**Kick-off: unarmed fixed-wing reconnaissance drone**

Our ships' air detachments need a drone of their own that watches the sea and coast by day and night. They have a catapult and a recovery rope on deck, but no runway. We need 60 aircraft a year.

**Flight**
- Payload is 17.7 kg, camera included, with at least 6 litres of bay room. Burning fuel or changing the bay's payload must not call for rebalancing.
- It stays up 12 hours with the camera alone, and reaches 40 m/s.
- The camera turns all round without end, tilts from the horizon to straight down, and moves at 60 degrees a second or faster.
- It burns the ship's heavy fuel, as petrol isn't allowed aboard.
- On-board supply is 28 V, 700 W.

**Deck equipment, which stays as it is**
- The catapult takes 61 kg at most. It pushes with up to 6 kN, shared by two 16 mm studs under the aircraft, 800 mm apart, and lets go at 27 m/s.
- The aircraft is caught in flight on a hanging 10 mm rope. The rope first pulls aft with 1.3 kN, and then along the span with up to 6 kN.

**Handling**
- Span is at most 5.5 m over everything. For stowage it comes apart into pieces no longer than 2.4 m.
- Deck crew can stop it by hand from outside. No single fault in the stop circuit may stop the engine in flight.
- It works in rain and salt spray, from -20 to +50 °C.

The maker is a light-metal and plastics shop. It has no laminating room, and no press for large mouldings.

---

**What the deck equipment asks**

The catapult's 6 kN on 61 kg is 98 m/s², or 10 g, with 3 kN on each stud. At release the wing must carry 598 N at 27 m/s. With about 1.4 m² of wing that is a lift coefficient near 1.0, which a plain section gives without its flaps.

Capture is the harder case. 1.3 kN aft at a wingtip bends the wing in its own plane, where a narrow spar is weak. The spar therefore has to be wide, not only deep.

**Engine behind, camera in front**

A propeller in the nose would stand before the camera and in the rope's way. I put the engine at the back of a pod, and carry the tail on two booms. The 660 mm propeller turns between them, 166 mm clear of their sleeves. A tailless wing would save the booms, but leaves a narrower range for the centre of mass.

The span is about 4.85 m. At 4 m the induced drag would rise by half, (4.85/4)². At the full 5.5 m each panel grows 0.32 m, and capture bending 0.61 m out from its root rises by a quarter, which takes the spar well past yield if the pod is held. The leading edge sweeps back about 6 degrees, so the rope slides outboard to a hook at the tip. There it passes a sprung latch and wedges in a throat that narrows to 9 mm.

**Fuel and payload at the balance point**

The 13-litre tank is centred 1,261 mm behind the probe's tip, with the payload tray under it at 1,265. I estimate the empty centre of mass at 1,267, so in level flight fuel hardly moves it. The engine makes the aircraft tail-heavy, so three steel plates of 1.3 kg together sit inside the nose cone. Without them the centre of mass moves aft by 1.3 x 907 / 41.3 = 29 mm with turret and relay aboard, past the neutral point, which I estimate at 1,283.

**A spar without holes in its front and rear walls**

Each outer spar is three nested 7075 box sections, from 58 x 28 down to 36 x 19 mm. A tube in the wing's nose takes the rope's blow. If the pod were held still, the worst place is where the middle section stands alone: 1,300 N x 1,236 mm / 3,120 mm³ = 515 MPa, just over the yield of 503. In a real capture the aircraft swings, and skins and nose tube help. I estimate 330 MPa at the root.

Bolting the centre spar through its front and rear walls would weaken the two faces that bear this bending. Instead it slides through closed eyes in two milled brackets. A key with two 8 mm pins in the middle of its top wall takes the pull along the span.

A milled joiner leads from the centre spar into each outer one. The 40 x 1.2 mm boom is clamped against the joiner by two M5 bolts. An estimated 110 N m at 3 g gives 110,000 / 1,378 mm³ = 80 MPa in the plain tube, against a yield of 276. The section at the bolt holes has still to be worked out. Bolt heads would flatten so thin a wall, so they bear on a closed liner glued inside it.

**Materials for a shop that doesn't laminate**

- *Pod shells and rear cowls* are formed PPSU sheet, which heavy fuel doesn't crack. Polycarbonate does crack in it, so it is kept to the outer wings, tailplane and elevator, away from the fuel.
- *Wing skins* are formed polycarbonate, 1.2 mm thick, on laser-cut ribs and poured foam that keeps them from wrinkling.
- *Fairings, fins, nose and ball shells* are sintered PA12. At 60 a year moulds for such hollow shapes don't pay. Seams across the centre wing keep each piece within the machine.
- *Flaps, ailerons, tailplane and elevator* have a constant section and are cut from hollow profile.
- *Frames* are laser-cut 6061. *Spars* are sawn box section, broached only where a joiner or hook slides in.

The belly shell grows (56 - 23.6) x 10⁻⁶ x 508 mm x 40 K = 0.7 mm more than the longerons at each end. It has 1 mm of room there, and its screws clamp sleeved rubber bushes instead of the shell.

**Torque at each axis**

| Axis | Needed | Available |
|---|---|---|
| Flap or aileron, 40 m/s | 980 Pa x 0.0455 m² x 0.075 m x 0.25 = 0.84 N m | 1.5 N m |
| Elevator | about 0.5 N m | 1.5 N m |
| Rudder | about 0.2 N m | 1.5 N m |
| Pan | 0.26 N m | 0.38 N m |
| Tilt | 0.26 N m | 0.3 N m |
| Propeller | to be tested, as it sets the top speed | 6 kW / 733 rad/s = 8.2 N m |

For pan and tilt I take the whole 3.9 kg turret as a solid sphere (0.017 kg m²) that reaches 90 degrees a second in 0.1 s. Two 6004 bearings carry the turret on the pan axis, and a 6804 sits at each side of the tilt axis. Cranks at servo and surface are both 6.5 mm, so the links keep the torque as it is. The throttle has the same servo.

**Bought units**

The main ones are the 100 cc heavy-fuel two-stroke, its 750 W generator, the propeller, ten sealed servos, cameras, tilt and pan motors, autopilot, radios, battery and fuel fittings. Sheet ducts lead air from the side scoops through the cylinders' fins.

**Wiring and the stop button**

The rectifier is rated for 25 A at 28 V, and backed by a 7 Ah battery. Every branch has its own fuse. Wing looms follow the spar. Tail wires run inside the booms, and their plugs mate as each boom slides home.

Six switched branches feed engine, wings, tail and turret. They stay on while either the stop button or the autopilot holds its own line low. On the ground only the button's line does, so a broken stop lead also stops the aircraft. From launch to capture the autopilot's line holds too.

With a single switch in the engine's branch, its failure would stop the engine in flight. That branch therefore has two parallel paths on the power board, each with two separately driven switches in series. One stuck open leaves the other path, and one stuck shut can't defeat the button. Each of the four is tried by itself at service, as a stuck one doesn't show in use.

Fuel hoses run over the tank. The filling coupling is behind it, far from the avionics.

**Assembly and service**

Longerons, main and rear frames and brackets are screwed together and, with the bay frame, glued into the upper shell. The spar then slides through and is pinned. Tank and trays go in from below, and come out the same way. The nose hangs on two keyholes and is locked by two screws, reached through the open belly. Engine, cowls and belly follow, then booms, tail, outer wings and propeller. Wing servos lift out through round hatches.

**Check against the brief**

- *Payload 17.7 kg within 61 kg:* met, but not with a full tank. Empty mass is 36.6 kg, and looms and paint add about 1.3, which leaves 5.4 kg of fuel.
- *Bay room:* met, 6.8 litres. Filling the rating there takes dense boxes.
- *No rebalancing:* met in level flight for fuel and for centred payloads. 13 kg placed 50 mm too far aft uses 12 of the 16 mm of margin when the tank is empty. With the nose 10 degrees up, half a tank of fuel runs about 80 mm aft, which takes 5.2 x 80 / 46.5 = 9 mm. Heavier trim weights or a divided tank must restore that margin; neither is in the model yet.
- *12 hours:* to be tested. 9.6 kg of fuel at 43 MJ/kg and 25% efficiency gives 2.4 kW for 12 hours.
- *40 m/s:* to be tested. The propeller's pitch allows 56 m/s if the engine holds 7,000 rpm.
- *Camera:* travel is met, from 30 degrees up to straight down, at 90 degrees a second, and a slip ring lets it turn without end. Looking aft, the belly hides the horizon, and the sea down to about 26 degrees below it. This stays open: the ball must hang lower, unless the buyer accepts turning the aircraft instead, and that answer isn't in yet.
- *Heavy fuel; 28 V:* met by the engine and rectifier chosen.
- *700 W:* not shown. The rectifier loses about 40 W, so a 700 W generator would fall short. The one chosen gives 750 W, which leaves 750 - 40 = 710 W. That is too close for an estimated loss, and the rectifier's own limit, 25 A x 28 V = 700 W, has nothing to spare. Output at cruising revs and +50 °C has to be worked out, or both units go up a size.
- *Catapult:* studs (16 mm, 2 x 400 = 800 mm apart) and mass are met; flight at 27 m/s and the brackets' feet at 10 g are to be tested, the feet once their screws are worked out without glue. The ball has 4 mm of room in its socket, of which I estimate 2 are used at 10 g.
- *Capture:* not met by the sums, and to be tested. The held-pod case is over yield, the hook's neck is estimated at 390 MPa, and the yaw couple puts more on the longerons, and on the screws in the brackets' feet, than they bear without their glue. So that no aircraft drops on deck, the outer wings' spars need thicker walls and slimmer parts inside them, and the brackets longer feet, with more screws into stronger longerons, that hold without glue. All this has to be worked out for the held pod, and its weight comes off the fuel.
- *Span and stowage:* met, 4.85 m. The longest piece is the pod, at 2.17 m.
- *Stop circuit:* met. The button is outside, and no single broken lead or failed switch in the circuit stops the engine in flight.
- *Weather:* to be tested. Flaps have 2.5 mm of end room, enough for 80 K. Spars and frames are bare aluminium in the model, and need a coating against salt.

The model that follows doesn't yet have the stronger spars, feet and longerons, nor the heavier trim weights or divided tank. These changes hold up its release for flight.

design.py (build123d, millimetres) builds the pieces and their assembly, and ends with product, the parts list, where each made piece names the folder of its shop programs. Its other words: bodies: what moves as one, the first standing still; joins: how the copies of a body hold; joints: a tree, each at 0 in the pose drawn; stops: copies that meet at the end of a range; loops: pins that close a linkage; couples: gears, screws, belts and cables; springs: their two ends; cables: drawn only; order: each copy with the way it comes from, and how far; show: about six seconds of the product at work; yearly: how many are made in a year; spec: the ratings, loads, sizes and flows of such a product; drives: what moves each axis; tools: tool points with their payload; balances: it walks, flies, swims or balances. Part 1 of 6:

FILE: design.py
"""+x is port, +y is aft."""
import math
from bisect import bisect
from functools import cache

from build123d import *

# The seams across the centre wing, and the nose cone's seam with its two screws, keep each piece within the printer's room

ADD, CUT, KEEP = Mode.ADD, Mode.SUBTRACT, Mode.INTERSECT
SIDES = (1, -1)
BOND = 0.15  # glue line
WALL, THIN_WALL = 2, 1.6  # sintered shells
CLEAR = {3: 3.4, 4: 4.5, 5: 5.5, 6: 6.6}  # clearance holes
PILOT, SUNK_PILOT, INSERT_HOLE = 2.3, 2, 5  # for 2.9 tapping screws, countersunk 2.5 screws and M4 heat-set inserts

# ---- Pod. Its frame: origin on the thrust line, abreast of the probe's tip
PROP_R, THRUST_Z = 330, 327.3  # it has no undercarriage; the lowest point is a blade's tip
PROBE_Z, CONE_Y, NOSE_Y, FIREWALL_Y, COWL_Y, COWL_END = 73, 364, 680, 1697, 1822, 2052
POD_WALL, POD_LEAN, TRIM = 2.2, 1.2, 0.09  # formed shells; draft from the belly seam; how far a trimmed edge stands back
BELLY_WALL, BELLY_GAP = 1.7, 1  # the belly is only a cover, and has room to grow at each end
SEALANT = 0.07  # under the fittings on the formed shells
# Rows: station y, half width, bottom, top, fullness above and below (2 is an ellipse), height of the widest line
POD_ROW = (125, -126, 128, 2.6, 2.6, 0)
NOSE_ROWS = [(214, 6, 67, 79, 2, 2, PROBE_Z), (245, 25, 56, 88, 2, 2, PROBE_Z), (280, 46, 38, 97, 2.1, 2, 72), (316, 63, 22, 104, 2.2, 2, 70),
             (350, 77, 7, 110, 2.3, 2, 68), (400, 93, -1, 116, 2.3, 2, 64), (450, 105, -10, 120, 2.4, 2, 59), (500, 114, -44, 123, 2.4, 2, 50),
             (545, 120, -92, 125, 2.5, 2.1, 37), (600, 123, -116, 127, 2.6, 2.4, 16), (650, 124.5, -124, 128, 2.6, 2.6, 2), (NOSE_Y, *POD_ROW)]
BACK = [(715, 131, 2.6), (815, 150, 2.6), (905, 164, 2.7), (1000, 171, 2.9), (1130, 171, 3), (1270, 162, 3), (1420, 142, 2.8), (1560, 130, 2.6)]  # station, top, fullness
POD_ROWS = [(NOSE_Y, *POD_ROW), *[(y, *POD_ROW[:2], top, full, *POD_ROW[4:]) for y, top, full in BACK], (1630, *POD_ROW), (FIREWALL_Y, *POD_ROW)]
COWL_ROWS = [(FIREWALL_Y, *POD_ROW), (COWL_Y, 124, -125, 126, 2.6, 2.6, 0), (1950, 122, -123, 120, 2.6, 2.6, 0), (2010, 116, -119, 112, 2.6, 2.6, 0),
             (COWL_END, 104, -110, 98, 2.5, 2.5, 0)]
SCOOP_ROWS = [(1706, 154, -39, 39, 6, 6, 0), (1745, 161, -52, 52, 5, 5, 0), (1790, 164, -57, 57, 4.5, 4.5, 0), (1900, 164, -57, 57, 4.5, 4.5, 0),
              (1950, 158, -54, 54, 4.5, 4.5, 0), (1990, 142, -48, 48, 4, 4, 0), (2040, 102, -36, 36, 3, 3, 0)]  # cooling ducts, one on each side
CHIN_ROWS = [(1828, 24, -116, -76, 2.2, 2.2, -96), (1865, 56, -141, -58, 2.5, 2.5, -98), (1905, 70, -152, -50, 2.6, 2.6, -100),
             (1975, 70, -152, -50, 2.6, 2.6, -100), (COWL_END, 48, -131, -66, 2.4, 2.4, -100)]  # fairing over the muffler
PLUG_ROWS = [(y, half, -high, high, 4, 4, 0) for y, half, high in ((1786, 158, 18), (1815, 169, 30), (1850, 172, 35), (1905, 171, 35), (1965, 146, 20))]  # over the spark plugs

# ---- Wing. Its frame: origin on the trailing edge at the outer panel's root, X along that edge, Z square to the chords
ROOT_X, ROOT_TE, WING_Z = 535, 1424, 116
SWEEP, INCIDENCE = 3.4, 2.7
BAY, RIB_T = 610, 3  # pitch of the flap and the ailerons
PANEL, ROOT_CHORD, TIP_CHORD = 3 * BAY + RIB_T, 304, 230
THICK, DROOP, EDGE = 0.135, 0.06, 0.8  # thickness and nose droop in chords; half the trailing edge
CREST, STRAIGHT = 0.3, 0.6  # thickest place, and where the straight wedge begins, in chords
WING_SKIN, FLAP_CHORD, SKIN_END = 1.2, 75, 80.5
# Root blend: station x, leading edge y and z, trailing edge y and z, thickness, droop, and how far the crest moves aft
BLEND_ROWS = [(50, 730, 48, 1520, 50, 0.182, 0.102, 1.5), (120, 822, 70, 1482, 71, 0.177, 0.101, 1.4), (160, 900, 90, 1466, 79, 0.165, 0.104, 1.2),
              (220, 974, 108, 1449, 90, 0.15, 0.1, 0.85), (300, 1039, 121, 1433, 101, 0.139, 0.086, 0.45), (400, 1087, 128, 1422, 111, THICK, 0.065, 0.1),
              (480, 1110, 130, 1421, 115, THICK, DROOP, 0), (560, 1121, 130, 1425, WING_Z, THICK, DROOP, 0)]
STRAKE_Y, PYLON_X = 1145, 424  # joints of the centre wing
# Where the blend runs out onto the pod's back, its edge is trimmed along this line to a land of 1 that filler fairs in
BLEND_EDGE = [(84, 1050), (79, 1100), (72.5, 1150), (65.5, 1200), (63.5, 1225), (65.5, 1250), (72, 1275), (81, 1300), (88, 1325)]
BEND_R, WINGLET_CANT, WINGLET_H = 30, 6, 228
WINGLET_ROOT, WINGLET_TIP = (185, 28), (122, 104)  # chord, and how far the trailing edge lies aft of the wing's
SPAR_BACK, SPAR_UP = 185, 5.7  # the spar's axis at the tip, from the trailing edge and the chord plane
# The spar is three box sections, wide enough for the rope's pull aft: width, depth, wall, start, end. Each is glued into the one before, against its rear wall
SPARS = {"Inner spar": (58, 28, 2.1, 0, BAY - 1), "Middle spar": (50, 23, 1.8, BAY - 110, 2 * BAY - 1), "Outer spar": (36, 19, 1.7, 2 * BAY - 100, 3 * BAY - BOND)}
SPAR_SHIFT = {name: SPARS["Outer spar"][0] / 2 + sum(size[2] + BOND for size in list(SPARS.values())[k:-1]) - SPARS[name][0] / 2 for k, name in enumerate(SPARS)}  # of its axis, aft

# ---- Booms and tail. The fin's frame: origin on the boom, X up the fin, Z inboard
BOOM_X, BOOM_D, BOOM_WALL, BOOM_FROM = 512, 40, 1.2, 1204
FIN_Y, FIN_CANT, FIN_THICK = 2160, 13, 0.115
FIN_ROWS = [(0, -12, 242), (268, 138, 315)]  # height, leading and trailing edge
VENTRAL_ROWS = [(3, -18, 245), (-22, -2, 245), (-89, 71, 245), (-95, 84, 244)]
FIN_SEAM, CAP_R = 86, 36
TAIL_CHORD, TAIL_THICK, ELEVATOR_CHORD = 174, 0.13, 48

# ---- Camera ball
BALL_AT, BALL_R, BALL_GAP = (0, 451, -47), 103, 4
PAN_POSE, TILT_POSE = -10, 30


def sin(a):
    return math.sin(math.radians(a))


def cos(a):
    return math.cos(math.radians(a))


def tan(a):
    return math.tan(math.radians(a))


def steps(a, b, count):
    return [a + (b - a) * k / (count - 1) for k in range(count)]


def circle_of(r, count, first=0):
    return [(r * cos(first + 360 * k / count), r * sin(first + 360 * k / count)) for k in range(count)]


def corners(x, y):
    return [(x, y), (-x, y), (-x, -y), (x, -y)]


# ---- Placing
def at(point, way=(0, 0, 1), x=None):
    """A place whose Z points along way."""
    return Plane(point, x_dir=x, z_dir=way).location


def spot(place, *point):
    return (place * Pos(*point)).position if point else place.position


def way_of(place, *way):
    return spot(place, *(way or (0, 0, 1))) - place.position


def flip(place, own=0):
    """The starboard place of a piece that is its own mirror image along its axis number 'own'."""
    x, z, origin = (Vector(-v.X, v.Y, v.Z) for v in (way_of(place, 1, 0, 0), way_of(place), place.position))
    return at(origin, -z if own == 2 else z, -x if own == 0 else x)


def both(*places, own=0):
    return [*places, *(flip(p, own) for p in places)]


POD = Pos(0, 0, THRUST_Z)
WING_IN_POD = Pos(ROOT_X, ROOT_TE, WING_Z) * Rot(0, 0, SWEEP) * Rot(-INCIDENCE, 0, 0)
WING = POD * WING_IN_POD
SPAR_IN_WING = Pos(0, -SPAR_BACK, SPAR_UP) * Rot(INCIDENCE, 0, 0)  # the spars stand upright
SPAR = WING * SPAR_IN_WING
SPAR_ROOT = spot(WING_IN_POD * SPAR_IN_WING, 0, SPAR_SHIFT["Inner spar"], 0)
SPAR_Y, SPAR_Z = SPAR_ROOT.Y - (SPAR_ROOT.X - BOOM_X) * tan(SWEEP), SPAR_ROOT.Z  # the centre spar
CENTRE_W, CENTRE_H, CENTRE_WALL, CENTRE_R, JOINER_W, JOINER_H = 59, 29, 2.6, 2, 53.8, 23.8
SIZING = 0.1  # a broach takes so much off each wall where a joiner or a hook slides in, which leaves 0.1 of play a side
BOOM_Z = SPAR_Z - JOINER_H / 2 - BOOM_D / 2
BOOM = POD * Pos(BOOM_X, 0, BOOM_Z)
FIN = BOOM * Pos(0, FIN_Y, 0) * Rot(0, -90 - FIN_CANT, 0)
FORWARD, AFT, UP, DOWN, PORT, STARBOARD = (0, -1, 0), (0, 1, 0), (0, 0, 1), (0, 0, -1), (1, 0, 0), (-1, 0, 0)


# ---- Features, for use inside BuildPart
def rod(d, a, b, mode=ADD):
    run = Vector(b) - Vector(a)
    add(Solid.make_cylinder(d / 2, run.length, Plane(a, z_dir=run)), mode=mode)


def holes(d, places, depth, above=0, mode=CUT):
    """Holes that go down from each place."""
    add([Solid.make_cylinder(d / 2, depth + above, Plane(p * Pos(0, 0, -depth))) for p in places], mode=mode)


def bosses(d, places, depth, above=0):
    holes(d, places, depth, above, ADD)


def box(xs, ys, zs, place=Pos()):
    return Solid.make_box(xs[1] - xs[0], ys[1] - ys[0], zs[1] - zs[0], Plane(place * Pos(xs[0], ys[0], zs[0])))


def block(xs, ys, zs, mode=ADD, place=Pos()):
    add(box(xs, ys, zs, place), mode=mode)


def turned(profile, mode=ADD, place=Pos()):
    """Revolves (radius, z) points about Z."""
    add(Solid.revolve(Face(Wire.make_polygon([(r, 0, z) for r, z in profile])), 360, Axis.Z).moved(place), mode=mode)


def prism(wire, run, mode=ADD):
    add(Solid.extrude(Face(wire), run), mode=mode)


def turned_piece(profile):
    with BuildPart() as piece:
        with BuildSketch(Plane.XZ):
            Polygon(*profile, align=None)
        revolve(axis=Axis.Z)
    return piece.part


def ring(outside, inside, z0, z1):
    return [(inside / 2, z0), (outside / 2, z0), (outside / 2, z1), (inside / 2, z1)]


def chamfered(d, bore, length, c=0.5):
    return [(bore / 2, 0), (d / 2 - c, 0), (d / 2, c), (d / 2, length - c), (d / 2 - c, length), (bore / 2, length)]


def other_hand(part):
    with BuildPart() as piece:
        add(part)
        mirror(about=Plane.YZ, mode=Mode.REPLACE)
    return piece.part


# ---- Lofted bodies
def between(rows, s):
    """The row at station s, on curves through the given rows that never overshoot them."""
    k = min(max(bisect([r[0] for r in rows], s) - 1, 0), len(rows) - 2)
    rate = lambda i: [(v - u) / (rows[i + 1][0] - rows[i][0]) for u, v in zip(rows[i], rows[i + 1])]
    blend = lambda i: [2 * p * q / (p + q) if p * q > 0 else 0 for p, q in zip(rate(i - 1), rate(i))]
    slope = lambda i: rate(0) if i == 0 else rate(i - 1) if i == len(rows) - 1 else blend(i)
    h = rows[k + 1][0] - rows[k][0]
    t = (s - rows[k][0]) / h
    if not 0 <= t <= 1:
        end = k + (t > 1)
        return [v + p * (s - rows[end][0]) for v, p in zip(rows[end], slope(end))]
    return [(1 + 2 * t) * (1 - t) ** 2 * a + t * (1 - t) ** 2 * h * p + t * t * (3 - 2 * t) * b + t * t * (t - 1) * h * q
            for a, b, p, q in zip(rows[k], rows[k + 1], slope(k), slope(k + 1))]


def inset(rows, y, wall=0):
    """The pod row at y, one wall further in."""
    row, ahead, behind = between(rows, y), between(rows, y - 1), between(rows, y + 1)
    side, bottom, top = (wall * math.hypot(1, (behind[i] - ahead[i]) / 2) for i in (1, 2, 3))
    return (y, row[1] - side, row[2] + bottom, row[3] - top, *row[4:])


def oval_point(row, angle):
    """The point of a pod row at that angle from port."""
    y, half, bottom, top, above, below, mid = row
    full, high = (above, top - mid) if sin(angle) > 0 else (below, mid - bottom)
    r = (abs(cos(angle)) ** full + abs(sin(angle)) ** full) ** (-1 / full)
    z = high * r * sin(angle)
    return Vector((half - tan(POD_LEAN) * abs(z)) * r * cos(angle), y, mid + z)


def oval_arc(row, a, b, count=7):
    point, step = lambda t: oval_point(row, t), (b - a) / (count - 1)
    ends = [(point(a + step / 100) - point(a)) * 100, (point(b) - point(b - step / 100)) * 100]
    return Edge.make_spline([point(t) for t in steps(a, b, count)], ends, parameters=list(range(count)), scale=False)


def oval(row):
    return Wire([oval_arc(row, a, a + 90, 9) for a in (-45, 45, 135, 225)])


def hull(rows, wall=0, start=None, end=None, count=8):
    """A smooth body along y through pod rows; with a wall, the room inside it."""
    ys = steps(rows[0][0] if start is None else start, rows[-1][0] if end is None else end, count)
    return Solid.make_loft([oval(inset(rows, y, wall)) for y in ys])


def on_pod(y, z, side=1, rows=POD_ROWS):
    """The place on the pod's flank, Z outward and X aft."""
    row = inset(rows, y)
    angle = min(steps(-90, 90, 3601), key=lambda a: abs(oval_point(row, a).Z - z))
    point, run = oval_point(row, angle), oval_point(row, angle + 0.5) - oval_point(row, angle - 0.5)
    return at((side * point.X, y, z), (side * run.Z, 0, -run.X), AFT)


def half_thickness(u):
    """The aerofoil's thickness at u chords from the nose, as a share of its greatest: a NACA nose and a straight wedge."""
    if u < CREST:
        return (0.2969 * math.sqrt(max(u, 0)) - 0.126 * u - 0.3516 * u ** 2 + 0.2843 * u ** 3 - 0.1015 * u ** 4) / 0.10003
    run = STRAIGHT - CREST
    bow = 1 / (2 * run * (1 - CREST) - run * run)
    return 1 - bow * (u - CREST) ** 2 if u < STRAIGHT else 2 * bow * run * (1 - u)


def foil_point(chord, u, side, thick=THICK, droop=DROOP, shift=0):
    """(Y, Z) on the upper (1) or lower (-1) face; the trailing edge is the origin."""
    mean = droop * (1 - u - (max(STRAIGHT - u, 0) / STRAIGHT) ** 2)
    return (u + shift * u * (1 - u) ** 2 - 1) * chord, chord * (mean + side * thick / 2 * half_thickness(u)) + side * EDGE * min(u / STRAIGHT, 1)


def foil(chord, wall=0, back=0, count=13, **shape):
    """Points from the upper trailing edge round the nose to the lower; cut off 'back' ahead of the trailing edge, and one wall further in."""
    point = lambda t: foil_point(chord, (1 - back / chord) * (1 - cos(90 * t)), 1 if t > 0 else -1, **shape)
    points = []
    for t in steps(1, -1, 2 * count - 1):
        (y, z), (y0, z0), (y1, z1) = point(t), point(t + 0.001), point(t - 0.001)
        run = math.hypot(y1 - y0, z1 - z0)
        points.append((y - wall * (z1 - z0) / run * (abs(t) < 1), z + wall * (y1 - y0) / run * (t != 0)))
    return points


def half_wedge(back, thick=THICK):
    """Half the thickness of the straight wedge, that far ahead of the trailing edge."""
    return EDGE + back * thick / 2 * half_thickness(STRAIGHT) / (1 - STRAIGHT)


def curve(points):
    return Edge.make_spline([Vector(p) for p in points], parameters=list(range(len(points))))


def arcs(points, every):
    """The curve through the points, as an edge for every so many of them."""
    line, knots = curve(points), [Vector(p) for p in points[::every]]
    return [line.trim(a, b) for a, b in zip(knots, knots[1:])]


def section(points, place, every=None):
    """An aerofoil in the YZ plane of a place, shut at its trailing edge."""
    points = [spot(place, 0, y, z) for y, z in points]
    return Wire([*(arcs(points, every) if every else [curve(points)]), Edge.make_line(points[-1], points[0])])


def bend(radius, angle, share):
    """The place of a section that share of the way round a bend from X toward Z."""
    a = angle * share
    return Pos(radius * sin(a), 0, radius * (1 - cos(a))) * Rot(0, -a, 0)


def duct(radius, d, y):
    """Cuts a cable way along such a bend."""
    mouth = Face(Wire.make_circle(d / 2, Plane(bend(radius, -2, 1) * at((0, y, 0), PORT, AFT))))
    add(Solid.revolve(mouth, 88, Axis((0, 0, radius), FORWARD)), mode=CUT)


def mix(a, b, share):
    return a + (b - a) * share


# ---- Standard parts
def keyed_screw(head, d, length, key, top):
    with BuildPart() as screw:
        turned([(0, -length), (0.39 * d, -length), (d / 2, 0.11 * d - length), *head, (0, top)])
        with BuildSketch(Plane.XY.offset(top)):
            RegularPolygon(key / 2, 6, major_radius=False)
        extrude(amount=-0.35 * d, mode=CUT)
    return screw.part


@cache
def cap_screw(d, length):
    r, key = {3: (2.75, 2.5), 4: (3.5, 3), 5: (4.25, 4), 6: (5, 5)}[d]
    return keyed_screw([(d / 2, 0), (r, 0), (r, 0.9 * d), (r - 0.08 * d, d)], d, length, key, d)


@cache
def button_screw(d, length):
    r, key = {3: (2.85, 2), 4: (3.8, 2.5), 6: (5.25, 4)}[d]
    return keyed_screw([(d / 2, 0), (r, 0), (r, 0.1 * d), (0.82 * r, 0.36 * d), (0.42 * d, 0.55 * d)], d, length, key, 0.55 * d)


@cache
def flush_screw(d, length):
    r = 1.12 * d
    return keyed_screw([(d / 2, d / 2 - r), (r, 0)], d, length, 2.5, 0)


def shoulder_screw(d, shoulder, length, head=2.5):
    return keyed_screw([(d / 2, 0), (d / 2 + 0.5, 0), (d / 2 + 0.5, shoulder), (d / 2 + 2, shoulder), (d / 2 + 2, shoulder + head)], d, length, 2, shoulder + head)


@cache
def tapping_screw(length):
    with BuildPart() as screw:
        turned([(0, -length), (0.3, -length), (1.45, 2.3 - length), (1.45, 0), (2.75, 0), (2.75, 1.4), (1.8, 2.4), (0, 2.4)])
        for turn in (0, 90):
            block((-1.4, 1.4), (-0.3, 0.3), (1.2, 3), CUT, Rot(0, 0, turn))
    return screw.part


SUNK_HEAD = [(0, 3), (2.6, 3), (2.6, 0.1), (1.4, -1.1), (1.4, -2.6), (0, -2.6)]  # seat of a countersunk 2.5 screw


@cache
def sunk_screw(length):
    with BuildPart() as screw:
        turned([(0, -length), (0.3, -length), (1.25, 1.5 - length), (1.25, -1.25), (2.5, 0), (0, 0)])
        for turn in (0, 90):
            block((-1.2, 1.2), (-0.25, 0.25), (-0.9, 1), CUT, Rot(0, 0, turn))
    return screw.part


def nut(d, across, height):
    with BuildPart() as piece:
        with BuildSketch():
            RegularPolygon(across / 2, 6, major_radius=False)
            Circle(d / 2, mode=CUT)
        extrude(amount=height)
    return piece.part


CLINCH_HOLE = 5.4  # for an M4 self-clinching nut


def make_clinch_nut():
    return turned_piece([(2, -0.9), (CLINCH_HOLE / 2, -0.9), (CLINCH_HOLE / 2, 0), (3.95, 0), (3.95, 2), (2, 2)])


def grommet(hole, plate, bore):
    r = hole / 2
    return turned_piece([(bore / 2, -1.5), (r + 1.5, -1.5), (r + 1.5, 0), (r, 0), (r, plate), (r + 0.6, plate), (r - 0.4, plate + 2), (bore / 2, plate + 2)])


@cache
def dowel(d, length):
    c = d / 10
    return turned_piece([(0, 0), (d / 2 - c, 0), (d / 2, c), (d / 2, length - c), (d / 2 - c, length), (0, length)])


def tube(d, wall, length):
    return turned_piece(ring(d, d - 2 * wall, 0, length))


def box_tube(width, depth, wall, x0, x1, sockets, radius=0):
    with BuildPart() as piece:
        with BuildSketch(Plane.YZ.offset(x0)):
            RectangleRounded(width, depth, radius) if radius else Rectangle(width, depth)
            Rectangle(width - 2 * wall, depth - 2 * wall, mode=CUT)
        extrude(amount=x1 - x0)
        for xs in sockets:
            block(xs, *((wall - SIZING - size / 2, size / 2 - wall + SIZING) for size in (width, depth)), CUT)
    return piece.part


def female(d, places, depth, pitch=None):
    """The tapped holes of a bought unit."""
    pitch = pitch or {3: 0.5, 4: 0.7, 5: 0.8, 6: 1}[d]
    return [{"male": False, "d": d, "pitch": pitch, "from": list(spot(p)), "to": list(spot(p, 0, 0, -depth))} for p in places]


def male(d, pitch, z0, z1):
    return [{"male": True, "d": d, "pitch": pitch, "from": [0, 0, z0], "to": [0, 0, z1]}]


PLUG_D = 16  # M16 x 1 keyed connector at each module joint


def make_module_plug():
    return turned_piece([(0, -14), (6, -14), (6, -5), (PLUG_D / 2, -5), (PLUG_D / 2, 0), (9.5, 0), (9.5, 3), (8.5, 3), (8.5, 16), (5, 20), (0, 20)])


# Servo: Z along its output, the case lies toward +X
SERVO_X, SERVO_HALF, SERVO_LONG, SPLINE, SPLINE_LONG = (-8, 32), 7, 46, 5, 4.8
SERVO_EARS, EAR = [(36.5, -19), (12, -50.5)], 1.5


def ears(y, way=1):
    return [at((x, y, z), (0, way, 0)) for x, z in SERVO_EARS]


def make_servo_case():
    with BuildPart() as case:
        block(SERVO_X, (-SERVO_HALF, SERVO_HALF), (-SERVO_LONG, 0))
        fillet(case.edges().filter_by(Axis.Z), 2)
        bosses(8, ears(EAR), 2 * EAR)
        (x0, z0), (x1, z1) = SERVO_EARS
        block((SERVO_X[1] - 1, x0), (-EAR, EAR), (z0 - 4, z0 + 4))
        block((x1 - 4, x1 + 4), (-EAR, EAR), (z1, 1 - SERVO_LONG))
        holes(3.2, ears(EAR), 2 * EAR)
        holes(7.1, [Pos()], 12.1)
    return case.part


def make_servo_output():
    with BuildPart() as shaft:
        rod(7, (0, 0, -12), (0, 0, 0))
        with BuildSketch():
            RegularPolygon(SPLINE / 2, 6, major_radius=False)
        extrude(amount=SPLINE_LONG)
    return shaft.part


# ================================================================ Pod
# Frames, longerons, wing brackets, tank, trays and the units on them
# From the front: the battery, the avionics bay, the tank with the payload bay under it at the centre of mass, and the fuel pump's bay
FRAME_T, MAIN_FRAME_T, BAY_FRAME_T, REAR_FRAME_T = 4, 5, 2, 3
BAY_Y, REAR_FRAME_Y = 966, 1554
# The pod hangs from the spar by a bracket on each longeron. Their eyes close round the spar, so the walls that bear the capture have no holes
EYE_T, EYE_POST, EYE_BARS, EYE_R = 12, 10, (6, 7.5), 9  # thickness; its sides, its lower and upper bar, and its corners
LEG_T, LEG_RIM, LEG_WEB = 8, 5, 1.5  # under the eye the bracket is a channel
FOOT_T, FOOT_HALF, FOOT_Z, FOOT_SCREWS, FOOT_SCREW_Z = 14, 46, (1, 15), steps(-27, 27, 4), 8
# A key on the main frame takes the rope's pull along the span, by two pins on the centre line of the spar's top wall
KEY_T, KEY_W, KEY_PIN, KEY_PIN_LONG, KEY_PINS = 8, 70, 8, 10, (-26, 26)
KEY_Z, KEY_SCREWS = SPAR_Z + CENTRE_H / 2, (KEY_PINS[0], 0, KEY_PINS[1])
FRAME_SIZES = {"front": (NOSE_Y, FRAME_T), "bay": (BAY_Y, BAY_FRAME_T), "main": (SPAR_Y - FOOT_HALF - MAIN_FRAME_T, MAIN_FRAME_T), "rear": (REAR_FRAME_Y, REAR_FRAME_T),
               "firewall": (FIREWALL_Y - FRAME_T, FRAME_T)}  # front face and thickness
LONGERON_X, LONGERON_T, LONGERON_H = 122.1, 4, 30
LONGERON_IN, LONGERON_Y = LONGERON_X - LONGERON_T, (NOSE_Y + FRAME_T, FIREWALL_Y - FRAME_T)
PAD_T = 3  # the tank lies in foam pads, and comes out downward
TANK_Y, TANK_W, TANK_Z, TANK_R, TANK_WALL = (BAY_Y + BAY_FRAME_T + PAD_T, REAR_FRAME_Y - PAD_T), 204, (-36, 88), 30, 2.5
# All ports are in the roof, and X is the way of their barbs: filler, pickup, vent, overflow and level probe.
# The filler reaches the floor, so its coupling also empties the tank. The overflow lies at the front, where the launch doesn't press fuel on it
OVERFLOW_X, PICKUP_X, ENGINE_LOOM_X, WING_LOOM_X, LOOM_Z, LOOM_HOLE = 44, 22, -44, 66, 103, 16
TANK_FITTINGS = {"Tank fitting": (-PICKUP_X, 1440), "Standpipe": (PICKUP_X, 1400), "Vent valve": (0, 1285), "Overflow valve": (OVERFLOW_X, 1040), "Level probe": (0, 1140)}
TANK_PORTS = [at((*p, TANK_Z[1]), UP, AFT) for p in TANK_FITTINGS.values()]
OUTLET_Y = 1590  # where the vent and the overflow leave the belly
FRAME_WAYS = {name: [(x, LOOM_Z) for x in xs] for name, xs in (("bay", (-WING_LOOM_X, ENGINE_LOOM_X, OVERFLOW_X, WING_LOOM_X)), ("main", (-WING_LOOM_X, ENGINE_LOOM_X, OVERFLOW_X, WING_LOOM_X)),
                                                               ("rear", (ENGINE_LOOM_X, -PICKUP_X, 0, PICKUP_X, OVERFLOW_X)))}
# In the upper shell, under the wing's fairing: two rows of holes make the way for the spar and its bracket; y, z and diameter of the ways for the wing's and the tail's loom
SPAR_HOLE, SPAR_WAY = 36, [*((y, SPAR_Z) for y in (-24, 24, -8, 8)), *((y, 107) for y in (-36, 36, -12, 12))]
WING_LOOM, TAIL_LOOM = (1297, 122, 16), (1165, 122, 12)
# The nose hangs by two studs in keyholes, and two screws that are reached from the open belly lock it
NOSE_STUDS, NOSE_SCREWS, KEYHOLE_DROP = corners(84, 84)[:2], corners(84, 84)[2:], 8
# Each tray goes in from below, and is screwed to the longerons from outside
TRAY_T, TRAY_LIP, TRAY_SCREW_Z = 2, 12, -8
TRAYS = {"avionics": (716, 944, -24, (750, 910)), "payload": (985, 1545, TANK_Z[0] - PAD_T, (1010, SPAR_Y + FOOT_SCREWS[-1], 1520))}  # front, rear, height, stations of the screws
CLEAT_LEG, CLEAT_T, CLEAT_SCREW, CLEAT_PITCH = 28, 4, 20, 16  # an angle ties each longeron to the front frame, the rear frame and the firewall
STOP_LEGS, STOP_T = (20, 30), 2  # an angle behind the rear frame takes the tank's push at launch to the cleats
CLEAT_Y = [(LONGERON_Y[0], 1), (LONGERON_Y[1], -1), (REAR_FRAME_Y + REAR_FRAME_T + STOP_T, 1)]  # its heel, and the way along the longeron
PAYLOAD_SOCKET = (-70, -95)  # in the bay frame, beside the payload's room
# The fan draws air in under the avionics bay, and blows it round the tank, through the payload bay and out at the belly's end
FAN_Z, FAN_SIZE, FAN_T, FAN_BORE = 126, 60, 25, 57
FAN_SCREWS = [(x, FAN_Z + z) for x, z in corners(25, 25)]
AIR_OUTLETS, AIR_OUTLET_D = [(s * x, y) for s in SIDES for x in (22, 48) for y in (1630, 1660)], 20
LATCH_T, LATCH_PITCH, LATCH_Y, NOSE_LATCH = 1.5, 18, [722, 1032, 1330, 1620], (NOSE_Y + 1, 10)
# Each screw clamps the steel sleeve of a rubber bush and not the shell, which grows 0.7 more than the longeron at each end in 40 degrees
LATCH_BUSH = (7.5, 3.2, 3)  # outside, bore, length
SOCKETS, BUTTON, SIDE_PLATE = [(752, 36), (808, 36)], (851, 37), (891, 30)  # y and z on the flanks
FUEL_SOCKET = (1600, 30)  # on the starboard flank behind the tank, far from the avionics
PANEL_THREAD, PANEL_HOLE, PANEL_DEPTH, COVER_PIVOT = 16, 16.5, 14, 23
BLISTERS = [(772, 112, 56), (874, 64, 52)]  # antenna fairings: y, length, width
BLISTER_H = 11
BELLY_BLISTER = (1340, 116, 56, 12)  # fairing for a payload's antenna: y, length, width, depth; its width and its front end
BELLY_PANEL, BELLY_PORT = (747, 960, 120), 70
BELLY_SCREWS = [(s * 36, y) for s in SIDES for y in (770, 937)]

FRAME_AT = {name: POD * Pos(0, y + thickness, 0) * Rot(90, 0, 0) for name, (y, thickness) in FRAME_SIZES.items()}
LATCH_X = LONGERON_X + LATCH_BUSH[2]
LATCHES_IN_POD = [at((LATCH_X, *NOSE_LATCH), PORT, AFT), *[at((LATCH_X, y, 0), PORT, UP) for y in LATCH_Y]]
LATCH_SCREWS_IN_POD = [p * Pos(s * LATCH_PITCH / 2, 0, LATCH_T) for p in LATCHES_IN_POD for s in (-1, 1)]  # the first goes into the nose
SOCKETS_IN_POD = [*(on_pod(*p) for p in SOCKETS), on_pod(*FUEL_SOCKET, side=-1)]  # ground power, data, fuel
PAYLOAD_SOCKET_IN_POD = at((PAYLOAD_SOCKET[0], BAY_Y + BAY_FRAME_T, PAYLOAD_SOCKET[1]), AFT, PORT)
PIVOTS_IN_POD = [p * Pos(-COVER_PIVOT, 0, 0) for p in SOCKETS_IN_POD]
BUTTON_IN_POD, SIDE_PLATE_IN_POD = on_pod(*BUTTON), on_pod(*SIDE_PLATE, side=-1)


def back_at(y):
    """The place on the pod's spine, Z outward and X aft."""
    rise = (inset(POD_ROWS, y + 10)[3] - inset(POD_ROWS, y - 10)[3]) / 20
    return at((0, y, inset(POD_ROWS, y)[3]), (0, -rise, 1), (0, 1, rise))


def belly_at(x, y):
    """The place on the inside of the belly, Z straight up."""
    row = inset(POD_ROWS, y, BELLY_WALL)
    return Pos(x, y, min((oval_point(row, a) for a in steps(180, 360, 1801)), key=lambda p: abs(p.X - x)).Z)


BLISTERS_IN_POD = [back_at(y) for y, _, _ in BLISTERS]
BELLY_SCREWS_IN_POD = [belly_at(*p) * Pos(0, 0, 0.45) for p in BELLY_SCREWS]
# Holes of the formed shells: diameter, places, depth
UPPER_SHELL_HOLES = [
    (SPAR_HOLE, both(*[at((POD_ROW[0], SPAR_Y + y, z), PORT) for y, z in SPAR_WAY]), 70), *[(d, both(at((POD_ROW[0], y, z), PORT)), 45) for y, z, d in (WING_LOOM, TAIL_LOOM)],
    (LATCH_BUSH[0], both(*[p for p in LATCH_SCREWS_IN_POD[1:] if p.position.Z > 0]), 6), (PANEL_HOLE, SOCKETS_IN_POD, 6), (CLEAR[3], PIVOTS_IN_POD, 6),
    (PANEL_HOLE, [BUTTON_IN_POD], 6), (8, BLISTERS_IN_POD, 6)]
BELLY_HOLES = [(LATCH_BUSH[0], both(*[p for p in LATCH_SCREWS_IN_POD if p.position.Z < 0]), 6), (CLEAR[3], BELLY_SCREWS_IN_POD, 6),
               (BELLY_PORT, [at((0, sum(BELLY_PANEL[:2]) / 2, POD_ROW[1]), DOWN)], 10), (9, [belly_at(0, OUTLET_Y)], 6), (11, [belly_at(OVERFLOW_X, OUTLET_Y) * Pos(0, 0, 1)], 7),
               (AIR_OUTLET_D, [belly_at(*p) * Pos(0, 0, 2) for p in AIR_OUTLETS], 10)]


def shell_section(y, first, wall=POD_WALL):
    """Half the pod's wall at y, from the seam at that angle round to the other."""
    outer, inner = inset(POD_ROWS, y), inset(POD_ROWS, y, wall)
    marks = [first + a for a in (TRIM / 2, 60, 120, 180 - TRIM / 2)]
    spans = list(zip(marks, marks[1:]))
    rims = [Edge.make_line(oval_point(outer, a), oval_point(inner, a)) for a in (marks[0], marks[-1])]
    return Wire([*(oval_arc(outer, a, b) for a, b in spans), rims[1], *(oval_arc(inner, b, a) for a, b in spans[::-1]), rims[0]])


def make_upper_shell():
    with BuildPart() as shell:
        add(Solid.make_loft([shell_section(y, 0) for y in steps(NOSE_Y + TRIM, FIREWALL_Y - TRIM, 16)]))
        for d, places, depth in UPPER_SHELL_HOLES:
            holes(d, places, depth, 3)
    return shell.part


def make_belly_shell():
    with BuildPart() as shell:
        prism(shell_section(NOSE_Y + BELLY_GAP, 180, BELLY_WALL), (0, FIREWALL_Y - NOSE_Y - 2 * BELLY_GAP, 0))
        for d, places, depth in BELLY_HOLES:
            holes(d, places, depth, 3)
    return shell.part


@cache
def pod_body():
    """The pod's outside and a glue line: what the fairings are seated on."""
    return hull(POD_ROWS, -BOND, count=16)


def frame_blank(name, notched=True):
    """A frame's outline, with the longerons' notches; X is port and Y is up."""
    y, thickness = FRAME_SIZES[name]
    row = min((inset(POD_ROWS, y + t, POD_WALL + BOND) for t in (-1, thickness + 1)), key=lambda r: r[3])
    with BuildSketch() as blank:
        add(Face(oval((0, *row[1:])).moved(Rot(-90, 0, 0))))
        if notched:
            with Locations(*[(s * (LONGERON_IN - 0.1 + 5), 0) for s in SIDES]):
                Rectangle(10, LONGERON_H + 0.2, mode=CUT)
    return blank.sketch


def window(width, z0, z1, radius=12, x=0):
    opening = Face(Wire.make_rect(width, z1 - z0))
    return Pos(x, (z0 + z1) / 2) * opening.fillet_2d(radius, opening.vertices())


def through(d, points, thickness):
    holes(d, [Pos(*p, thickness) for p in points], thickness)


NOSE_PLUG, ENGINE_PLUG, FUEL_WAY, GENERATOR_WAY, WALL_HOLE = (0, 104), (0, 96), (-88, -48), (-44, 4), 12
CLEAT_HOLES = corners(LONGERON_IN - CLEAT_SCREW, CLEAT_PITCH / 2)
# Units on the front frame and the firewall: frame, face (-1 is the front), centre, size, and their two ears' spacing
WALL_UNITS = {"Battery": ("front", -1, (0, 0), (150, 100, 52), 162), "Video processor": ("front", 1, (0, 56), (70, 66, 26), 80),
              "Engine controller": ("front", 1, (50, -46), (76, 56, 26), 86), "Rectifier": ("front", 1, (-50, -46), (76, 48, 30), 86),
              "Header tank": ("firewall", -1, (0, 34), (60, 56, 44), 70), "Fuel pump": ("firewall", -1, (0, -26), (64, 40, 44), 74),
              "Fuel filter": ("firewall", -1, (0, -84), (26, 24, 40), 36), "Ignition module": ("firewall", 1, (0, -93), (70, 36, 30), 80)}
WALL_EAR = 4.5
# The front frame is the rectifier's heat sink, so the battery stands off it on two rails of phenolic laminate. The other units lie flat
RAIL_W, RAIL_LONG, RAIL_T = 20, 50, 6
RAIL_HOLE, BATTERY_Y = Pos(0, 0, RAIL_T / 2), NOSE_Y - RAIL_T
FLAT_UNITS = [name for name in WALL_UNITS if name != "Battery"]


def wall_screws(frame):
    return [(x + s * pitch / 2, z) for on, _, (x, z), _, pitch in WALL_UNITS.values() if on == frame for s in SIDES]


def make_front_frame():
    with BuildPart() as frame:
        with BuildSketch():
            add(frame_blank("front", False))
            add([window(140, -13, 18, 10), window(120, -110, -80, 14), *(window(48, 24, 68, 14, s * 72) for s in SIDES)], mode=CUT)
            with Locations(*[(x, z + KEYHOLE_DROP / 2) for x, z in NOSE_STUDS]):
                SlotCenterToCenter(KEYHOLE_DROP, 5.1, rotation=90, mode=CUT)
            with Locations(*[(x, z + KEYHOLE_DROP) for x, z in NOSE_STUDS]):
                Circle(4.4, mode=CUT)
        extrude(amount=FRAME_T)
        through(CLEAR[4], NOSE_SCREWS + CLEAT_HOLES, FRAME_T)
        through(3, wall_screws("front"), FRAME_T)
        through(PLUG_D, [NOSE_PLUG], FRAME_T)
    return frame.part


def make_bay_frame():
    """Shut below the looms, which keeps spilt fuel from the avionics."""
    with BuildPart() as frame:
        extrude(frame_blank("bay"), amount=BAY_FRAME_T, dir=UP)
        through(FAN_BORE, [(0, FAN_Z)], BAY_FRAME_T)
        through(CLINCH_HOLE, FAN_SCREWS, BAY_FRAME_T)
        through(LOOM_HOLE, FRAME_WAYS["bay"], BAY_FRAME_T)
        through(PANEL_HOLE, [PAYLOAD_SOCKET], BAY_FRAME_T)
    return frame.part


MAIN_FRAME_SCREWS = [*((s * (LONGERON_IN - FOOT_T / 2), FOOT_SCREW_Z) for s in SIDES), *((x, KEY_Z + KEY_T / 2) for x in KEY_SCREWS)]  # into the brackets and the key


def make_main_frame():
    """An arch over the tank, from longeron to longeron. It is loaded only in its own plane."""
    with BuildPart() as frame:
        with BuildSketch():
            add(frame_blank("main"))
            add([window(TANK_W + 2 * PAD_T, -60, TANK_Z[1] + PAD_T, TANK_R + PAD_T), window(300, -150, FOOT_Z[0], 1), window(52, 102, 136, 12)], mode=CUT)
        extrude(amount=MAIN_FRAME_T)
        through(LOOM_HOLE, FRAME_WAYS["main"], MAIN_FRAME_T)
        through(CLEAR[4], MAIN_FRAME_SCREWS, MAIN_FRAME_T)
    return frame.part


FOOT_THREADS = [Pos(y, FOOT_SCREW_Z, FOOT_T) for y in FOOT_SCREWS]
FOOT_ENDS, END_THREAD = [at((s * FOOT_HALF, FOOT_SCREW_Z, FOOT_T / 2), (s, 0, 0)) for s in SIDES], 10


def make_wing_bracket():
    """X is aft, Y up and Z outboard. Turned round, it serves the other side."""
    half, high = CENTRE_W / 2 + BOND, CENTRE_H / 2 + BOND
    side, bottom, top = half + EYE_POST, SPAR_Z - high - EYE_BARS[0], SPAR_Z + high + EYE_BARS[1]
    outline = [(FOOT_HALF, FOOT_Z[0]), (FOOT_HALF, FOOT_Z[1]), (side, FOOT_Z[1] + 12), (side, top)]
    with BuildPart() as bracket:
        with BuildSketch(Plane.XY.offset(LEG_T)) as blank:
            Polygon(*outline, *[(-x, y) for x, y in outline[::-1]], align=None)
            fillet(blank.vertices().filter_by(lambda v: v.Y > FOOT_Z[1] + 1), EYE_R)
            with Locations((0, SPAR_Z)):
                RectangleRounded(2 * half, 2 * high, CENTRE_R + BOND, mode=CUT)
        extrude(amount=-EYE_T)
        block((-FOOT_HALF, FOOT_HALF), (0, bottom), (-EYE_T, 0), CUT)
        extrude(window(2 * (side - LEG_RIM), FOOT_Z[1] + 1, bottom - 1, 14), amount=LEG_T - LEG_WEB, dir=UP, mode=CUT)
        block((-FOOT_HALF, FOOT_HALF), FOOT_Z, (0, FOOT_T))
        holes(4, FOOT_THREADS, FOOT_T)
        holes(4, FOOT_ENDS, END_THREAD)
    return bracket.part


KEY_THREADS = [at((x, -FOOT_HALF, KEY_T / 2), FORWARD) for x in KEY_SCREWS]
KEY_PIN_HOLES = (KEY_PIN - 0.02, KEY_PIN + 0.15)  # in the key; in the spar, with room for the scatter of both jigs, which the key's glue fills


def make_spar_key():
    """The origin lies on the middle of the spar's top."""
    with BuildPart() as key:
        with BuildSketch() as outline:
            with Locations((0, -FOOT_HALF)):
                Rectangle(KEY_W, FOOT_HALF + 9, align=(Align.CENTER, Align.MIN))
            fillet(outline.vertices().filter_by(lambda v: v.Y > 0), 9)
            add(window(32, -30, -4, 10), mode=CUT)
        extrude(amount=KEY_T)
        through(KEY_PIN_HOLES[0], [(x, 0) for x in KEY_PINS], KEY_T)
        holes(4, KEY_THREADS, END_THREAD)
    return key.part


def make_rear_frame():
    """Its cross bar, backed by the tank stop, holds the tank at launch."""
    with BuildPart() as frame:
        with BuildSketch():
            add(frame_blank("rear"))
            add([window(200, 20, 90, 31), window(196, -104, -4, 46)], mode=CUT)
        extrude(amount=REAR_FRAME_T)
        through(LOOM_HOLE, FRAME_WAYS["rear"], REAR_FRAME_T)
        through(CLEAR[4], CLEAT_HOLES, REAR_FRAME_T)
    return frame.part


STOP_HALF, STOP_TOP = LONGERON_IN - 0.1, LONGERON_H / 2 + STOP_T  # its flange lies on the cleats
STOP_HOLES = [at((0, STOP_TOP - z, x), STARBOARD) for x, z in CLEAT_HOLES]


def make_tank_stop():
    """Its heel is the Z axis; X is aft and Y is down."""
    flange, web = STOP_LEGS
    with BuildPart() as stop:
        with BuildSketch():
            Polygon((0, 0), (flange, 0), (flange, STOP_T), (STOP_T, STOP_T), (STOP_T, web), (0, web), align=None)
        extrude(amount=STOP_HALF, both=True)
        holes(CLEAR[4], STOP_HOLES, STOP_T)
    return stop.part


MOUNTS, COWL_SCREWS = corners(55, 55), corners(84, 84)

def make_firewall():
    with BuildPart() as wall:
        extrude(frame_blank("firewall", False), amount=FRAME_T, dir=UP)
        through(CLEAR[6], MOUNTS, FRAME_T)
        through(CLEAR[4], CLEAT_HOLES, FRAME_T)
        through(4, COWL_SCREWS, FRAME_T)
        through(3, wall_screws("firewall"), FRAME_T)
        through(PLUG_D, [ENGINE_PLUG], FRAME_T)
        through(WALL_HOLE, [FUEL_WAY, GENERATOR_WAY], FRAME_T)
    return wall.part


def on_longeron(points):
    """Places on its outer face. Turned over, it serves the other side, so each hole has a twin."""
    return [at((LONGERON_T / 2, y - LONGERON_Y[0], s * z), PORT) for y, z in sorted({(round(y, 3), round(abs(z), 3)) for y, z in points}) for s in SIDES]


LONGERON_THREADS = {3: on_longeron((p.position.Y, p.position.Z) for p in LATCH_SCREWS_IN_POD[1:]),
                    4: on_longeron((y + way * CLEAT_SCREW, CLEAT_PITCH / 2) for y, way in CLEAT_Y)}
LONGERON_SEATS = on_longeron([*((y, TRAY_SCREW_Z) for *_, stations in TRAYS.values() for y in stations), *((SPAR_Y + y, FOOT_SCREW_Z) for y in FOOT_SCREWS)])
SEAT_D = 9


def make_longeron():
    with BuildPart() as bar:
        block((-LONGERON_T / 2, LONGERON_T / 2), (0, LONGERON_Y[1] - LONGERON_Y[0]), (-LONGERON_H / 2, LONGERON_H / 2))
        for d, places in LONGERON_THREADS.items():
            holes(d, places, LONGERON_T)
        for place in LONGERON_SEATS:
            turned([(0, 0), (SEAT_D / 2, 0), (CLEAR[4] / 2, (CLEAR[4] - SEAT_D) / 2), (CLEAR[4] / 2, -LONGERON_T), (0, -LONGERON_T)], CUT, place)
    return bar.part


CLEAT_THREADS = [at((CLEAT_SCREW, 0, s * CLEAT_PITCH / 2), FORWARD) for s in SIDES]
CLEAT_SEATS = [at((CLEAT_T, CLEAT_SCREW, s * CLEAT_PITCH / 2), PORT) for s in SIDES]


def make_cleat():
    """Its heel is the Z axis; the leg along X lies on the frame."""
    with BuildPart() as cleat:
        with BuildSketch():
            Polygon((0, 0), (CLEAT_LEG, 0), (CLEAT_LEG, CLEAT_T), (CLEAT_T, CLEAT_T), (CLEAT_T, CLEAT_LEG), (0, CLEAT_LEG), align=None)
        extrude(amount=LONGERON_H / 2, both=True)
        holes(4, CLEAT_THREADS, CLEAT_T)
        holes(CLEAR[4], CLEAT_SEATS, CLEAT_T)
    return cleat.part


def make_fan():
    with BuildPart() as fan:
        with BuildSketch():
            RectangleRounded(FAN_SIZE, FAN_SIZE, 4)
            Circle(FAN_BORE / 2, mode=CUT)
        extrude(amount=FAN_T)
        rod(28, (0, 0, 1), (0, 0, FAN_T - 1))
        for k in range(7):
            block((10, FAN_BORE / 2 + 0.5), (-0.5, 0.5), (-11, 11), place=Rot(0, 0, 360 * k / 7) * Pos(0, 0, FAN_T / 2) * Rot(35, 0, 0))
        through(CLEAR[4], [(x, z - FAN_Z) for x, z in FAN_SCREWS], FAN_T)
    return fan.part


def make_latch_plate():
    with BuildPart() as plate:
        with BuildSketch():
            Ellipse(18, 11)
        extrude(amount=LATCH_T)
        through(CLEAR[3], [(s * LATCH_PITCH / 2, 0) for s in SIDES], LATCH_T)
    return plate.part


def tank_body(wall=0):
    body = box((wall - TANK_W / 2, TANK_W / 2 - wall), (TANK_Y[0] + wall, TANK_Y[1] - wall), (TANK_Z[0] + wall, TANK_Z[1] - wall))
    return body.fillet(TANK_R - wall, body.edges())


TANK_HOLE, TANK_SHANK, BARB_UP, BARB_END, HOSE_D = 14, 8, LOOM_Z - TANK_Z[1], 20, 7  # the barbs take 4 x 7 hose
OVERFLOW_HOSE, DIP = (6, 9), TANK_Z[1] - TANK_Z[0] - TANK_WALL - 3  # bore and diameter; how far a dip tube reaches


def make_fuel_tank():
    with BuildPart() as tank:
        add(tank_body())
        add(tank_body(TANK_WALL), mode=CUT)
        holes(TANK_HOLE, TANK_PORTS, 6, 1)
    return tank.part


def tank_shank(d, depth, top):
    """Its barb spreads a rubber bushing behind the tank's wall, and a tube of diameter d reaches into the tank."""
    r, neck = TANK_SHANK / 2 + 0.1, -TANK_WALL - 2
    turned([(0, -depth), (d / 2, -depth), (d / 2, neck - 3), (r + 0.5, neck), (r, neck), (r, 1.5), (8, 1.5), (8, 3.5), (5, 3.5), (5, top), (0, top)])


def tank_elbow(d, depth, hose=4):
    r = hose / 2
    with BuildPart() as elbow:
        tank_shank(d, depth, BARB_UP + 4)
        turned([(0, 0), (r + 0.1, 0), (r + 0.1, BARB_END - 4), (r + 0.5, BARB_END - 4), (r - 0.1, BARB_END), (0, BARB_END)], place=at((0, 0, BARB_UP), PORT))
        rod(hose, (0, 0, -depth), (0, 0, BARB_UP + r), CUT)
        rod(hose - 0.8, (0, 0, BARB_UP), (BARB_END, 0, BARB_UP), CUT)
    return elbow.part


def make_tank_fitting():
    return tank_elbow(5, DIP)


def make_standpipe():
    return tank_elbow(5, DIP)


def make_overflow_valve():
    """Opens at 0.03 bar, so the pump's pressure never stands on a full tank; it stays shut when the aircraft hangs by a wing."""
    return tank_elbow(7.6, 10, OVERFLOW_HOSE[0])


def make_level_probe():
    with BuildPart() as probe:
        tank_shank(6, DIP, BARB_UP - 3)
    return probe.part


def make_vent_valve():
    """Its ball and float shut it when the aircraft hangs by a wing, or when fuel reaches it."""
    return tank_elbow(7.6, 22)


PAD_SQUEEZE, PAD_X, SIDE_PAD_T = 0.3, 50, LONGERON_IN - TANK_W / 2
PADS_IN_POD = [at((s * PAD_X, y, z), way, PORT) for s in SIDES for y, z, way in (
    (TRAYS["payload"][0] + 28, TANK_Z[0], DOWN), (TRAYS["payload"][1] - 28, TANK_Z[0], DOWN), (FRAME_SIZES["main"][0] + MAIN_FRAME_T / 2, TANK_Z[1], UP),
    (TANK_Y[0], 11, FORWARD), (TANK_Y[1], 11, AFT))]
SIDE_PADS_IN_POD = both(*[at((TANK_W / 2, y, 8), PORT, AFT) for y in (1110, 1410)])


def pad(width, thickness):
    with BuildPart() as piece:
        block((-20, 20), (-width / 2, width / 2), (0, thickness + PAD_SQUEEZE))
    return piece.part


# Units on the avionics tray: side (1 is the top), centre, size, height of what it stands on, and the way its socket points. Each has 40 or more for its plug
TRAY_UNITS = {"Autopilot": (1, (31, 775), (62, 110, 44), 8, AFT), "Data radio": (1, (53, 909), (62, 110, 28), 0, STARBOARD), "Relay payload": (1, (-58, 787), (100, 130, 46), 0, AFT),
              "Battery charger": (1, (90, 757), (40, 70, 20), 0, AFT), "Network switch": (-1, (31, 775), (56, 70, 22), 0, STARBOARD)}
RELAY_AERIALS, AERIAL_THREAD = [(s * 94, 864) for s in SIDES], 6  # they hang under the tray, which is their ground plane
BOARD_Y, BOARD_SIZE, BOARD_T, BOARD_LIFT = 889, (160, 100), 2, 10  # it hangs under the tray, with its plugs and fuses toward the open belly
BOARD_HOLES, POST_D, TRAY_WAYS = [*corners(75, 45), (0, 27)], 4.2, [(100, 830), (-98, 900)]
# The board's plugs: the aft row feeds the drives, the front row takes the supplies and feeds the avionics
DRIVE_PLUGS = dict(zip(("port wing", "port tail", "turret", "bus A", "bus B", "engine", "starboard tail", "starboard wing"), ((x, 38) for x in steps(-63, 63, 8))))
SUPPLY_PLUGS = dict(zip(("ground", "battery", "generator"), ((x, -41) for x in steps(-60, -24, 3))))
AVIONICS_PLUGS = dict(zip(("stop", "autopilot", "switch", "video", "fan", "radio", "payload"), ((x, -41) for x in (-9, 2, 13, 24, 35, 48, 62)))) | {"bay": (72, -14)}


def unit_feet(name):
    w, l, _ = TRAY_UNITS[name][2]
    return corners(w / 2 - 8, l / 2 - 8)


def unit_in_pod(name):
    side, (x, y), _, lift, way = TRAY_UNITS[name]
    return at((x, y, TRAYS["avionics"][2] + lift - TRAY_T * (side < 0)), (0, 0, side), Vector(way).cross(Vector(0, 0, side)))


def unit_holes(name):
    return [tuple(spot(unit_in_pod(name), x, y, 0))[:2] for x, y in unit_feet(name)]


BOARD_POSTS = [(x, BOARD_Y + y) for x, y in BOARD_HOLES]
PAYLOAD_NUTS = [(s * 96, y) for s in SIDES for y in steps(1040, 1490, 4)]  # M4: the payload hangs under its tray
TRAY_RELIEF = 3 * TRAY_T  # at each corner


def channel(plane, width, length, depth):
    """Bent sheet whose back lies along the plane's X, and whose flanges point against its Y."""
    with BuildPart() as sheet:
        with BuildSketch(plane):
            add(window(width, -60, 0, 2 * TRAY_T))
            add(window(width - 2 * TRAY_T, -60, -TRAY_T, TRAY_T), mode=CUT)
            split(bisect_by=Plane.XZ.offset(depth), keep=Keep.BOTTOM)
        extrude(amount=length / 2, both=True)
    return sheet.part


def tray(name):
    """Z = 0 is the top of its floor. Its sides rise to the longerons, and a lip hangs from each end."""
    front, rear, height, stations = TRAYS[name]
    middle, width = (front + rear) / 2, 2 * LONGERON_IN
    with BuildPart() as piece:
        add(channel(Plane.YZ.shift_origin((0, middle, 0)), rear - front, width - 2 * TRAY_RELIEF, TRAY_LIP))
        add(channel(Plane((0, middle, -TRAY_T), PORT, AFT), width, rear - front - 2 * TRAY_RELIEF, TRAY_T - height))
        holes(CLINCH_HOLE, [at((LONGERON_IN, y, TRAY_SCREW_Z - height), PORT) for y in stations], width)
    return piece.part


def make_avionics_tray():
    with BuildPart() as piece:
        add(tray("avionics"))
        for d, points in ((CLEAR[3], [p for name in TRAY_UNITS for p in unit_holes(name)]), (POST_D, BOARD_POSTS), (AERIAL_THREAD + 0.5, RELAY_AERIALS), (LOOM_HOLE, TRAY_WAYS)):
            holes(d, [Pos(*p) for p in points], TRAY_T)
        with BuildSketch():  # for the cooling air
            add([window(56, 744, 830, 10, -58), window(54, 866, 926, 10, -36)])
        extrude(amount=-TRAY_T, mode=CUT)
    return piece.part


def make_payload_tray():
    front, rear, _, (_, middle, _) = TRAYS["payload"]
    with BuildPart() as piece:
        add(tray("payload"))
        holes(CLINCH_HOLE, [Pos(*p) for p in PAYLOAD_NUTS], TRAY_T)
        with BuildSketch():
            add([window(172, front + 36, middle - 10, 20), window(172, middle + 10, rear - 36, 20)])
        extrude(amount=-TRAY_T, mode=CUT)
    return piece.part


def feet_at(name):
    return [at((x, y, 0), DOWN) for x, y in unit_feet(name)]


def tray_unit(name):
    """A cased unit with four tapped feet, cooling ribs and a socket at one end."""
    w, l, h = TRAY_UNITS[name][2]
    with BuildPart() as unit:
        with BuildSketch():
            RectangleRounded(w, l, 4)
        extrude(amount=h)
        add([box((x - 1.5, x + 1.5), (8 - l / 2, l / 2 - 8), (h - 2, h)) for x in steps(10 - w / 2, w / 2 - 10, 6)], mode=CUT)
        rod(11, (0, l / 2, h / 2), (0, l / 2 + 5, h / 2))
        holes(3, feet_at(name), 8)
    return unit.part


def wall_unit_in_pod(name):
    """Z points off the frame, and Y is up."""
    frame, face, (x, z), *_ = WALL_UNITS[name]
    y, thickness = FRAME_SIZES[frame]
    return at((x, y + thickness * (face > 0) if name in FLAT_UNITS else BATTERY_Y, z), (0, face, 0), (-face, 0, 0))


def ears_in_pod(name, height):
    return [wall_unit_in_pod(name) * Pos(s * WALL_UNITS[name][4] / 2, 0, height) for s in SIDES]


WALL_SOCKETS = {"Video processor": 1, "Engine controller": -1, "Rectifier": -1}  # high (1) or low on the lid, where there is room for the plug


def wall_socket(name):
    _, length, height = WALL_UNITS[name][3]
    return Pos(0, WALL_SOCKETS[name] * (length / 2 - 8), height + 2)


def wall_unit(name):
    """A cased unit with two ears."""
    *_, (w, l, h), pitch = WALL_UNITS[name]
    with BuildPart() as unit:
        with BuildSketch():
            RectangleRounded(w, l, 4 if w >= 70 else min(w, l) / 2 - 1)
        extrude(amount=h)
        with BuildSketch():
            SlotCenterToCenter(pitch, 9)
        extrude(amount=WALL_EAR)
        if name in WALL_SOCKETS:
            bosses(11, [wall_socket(name)], 2)
        through(CLEAR[3], [(s * pitch / 2, 0) for s in SIDES], WALL_EAR)
    return unit.part


def make_battery_rail():
    with BuildPart() as rail:
        Box(RAIL_W, RAIL_LONG, RAIL_T)
        holes(CLEAR[3], [RAIL_HOLE], RAIL_T)
    return rail.part
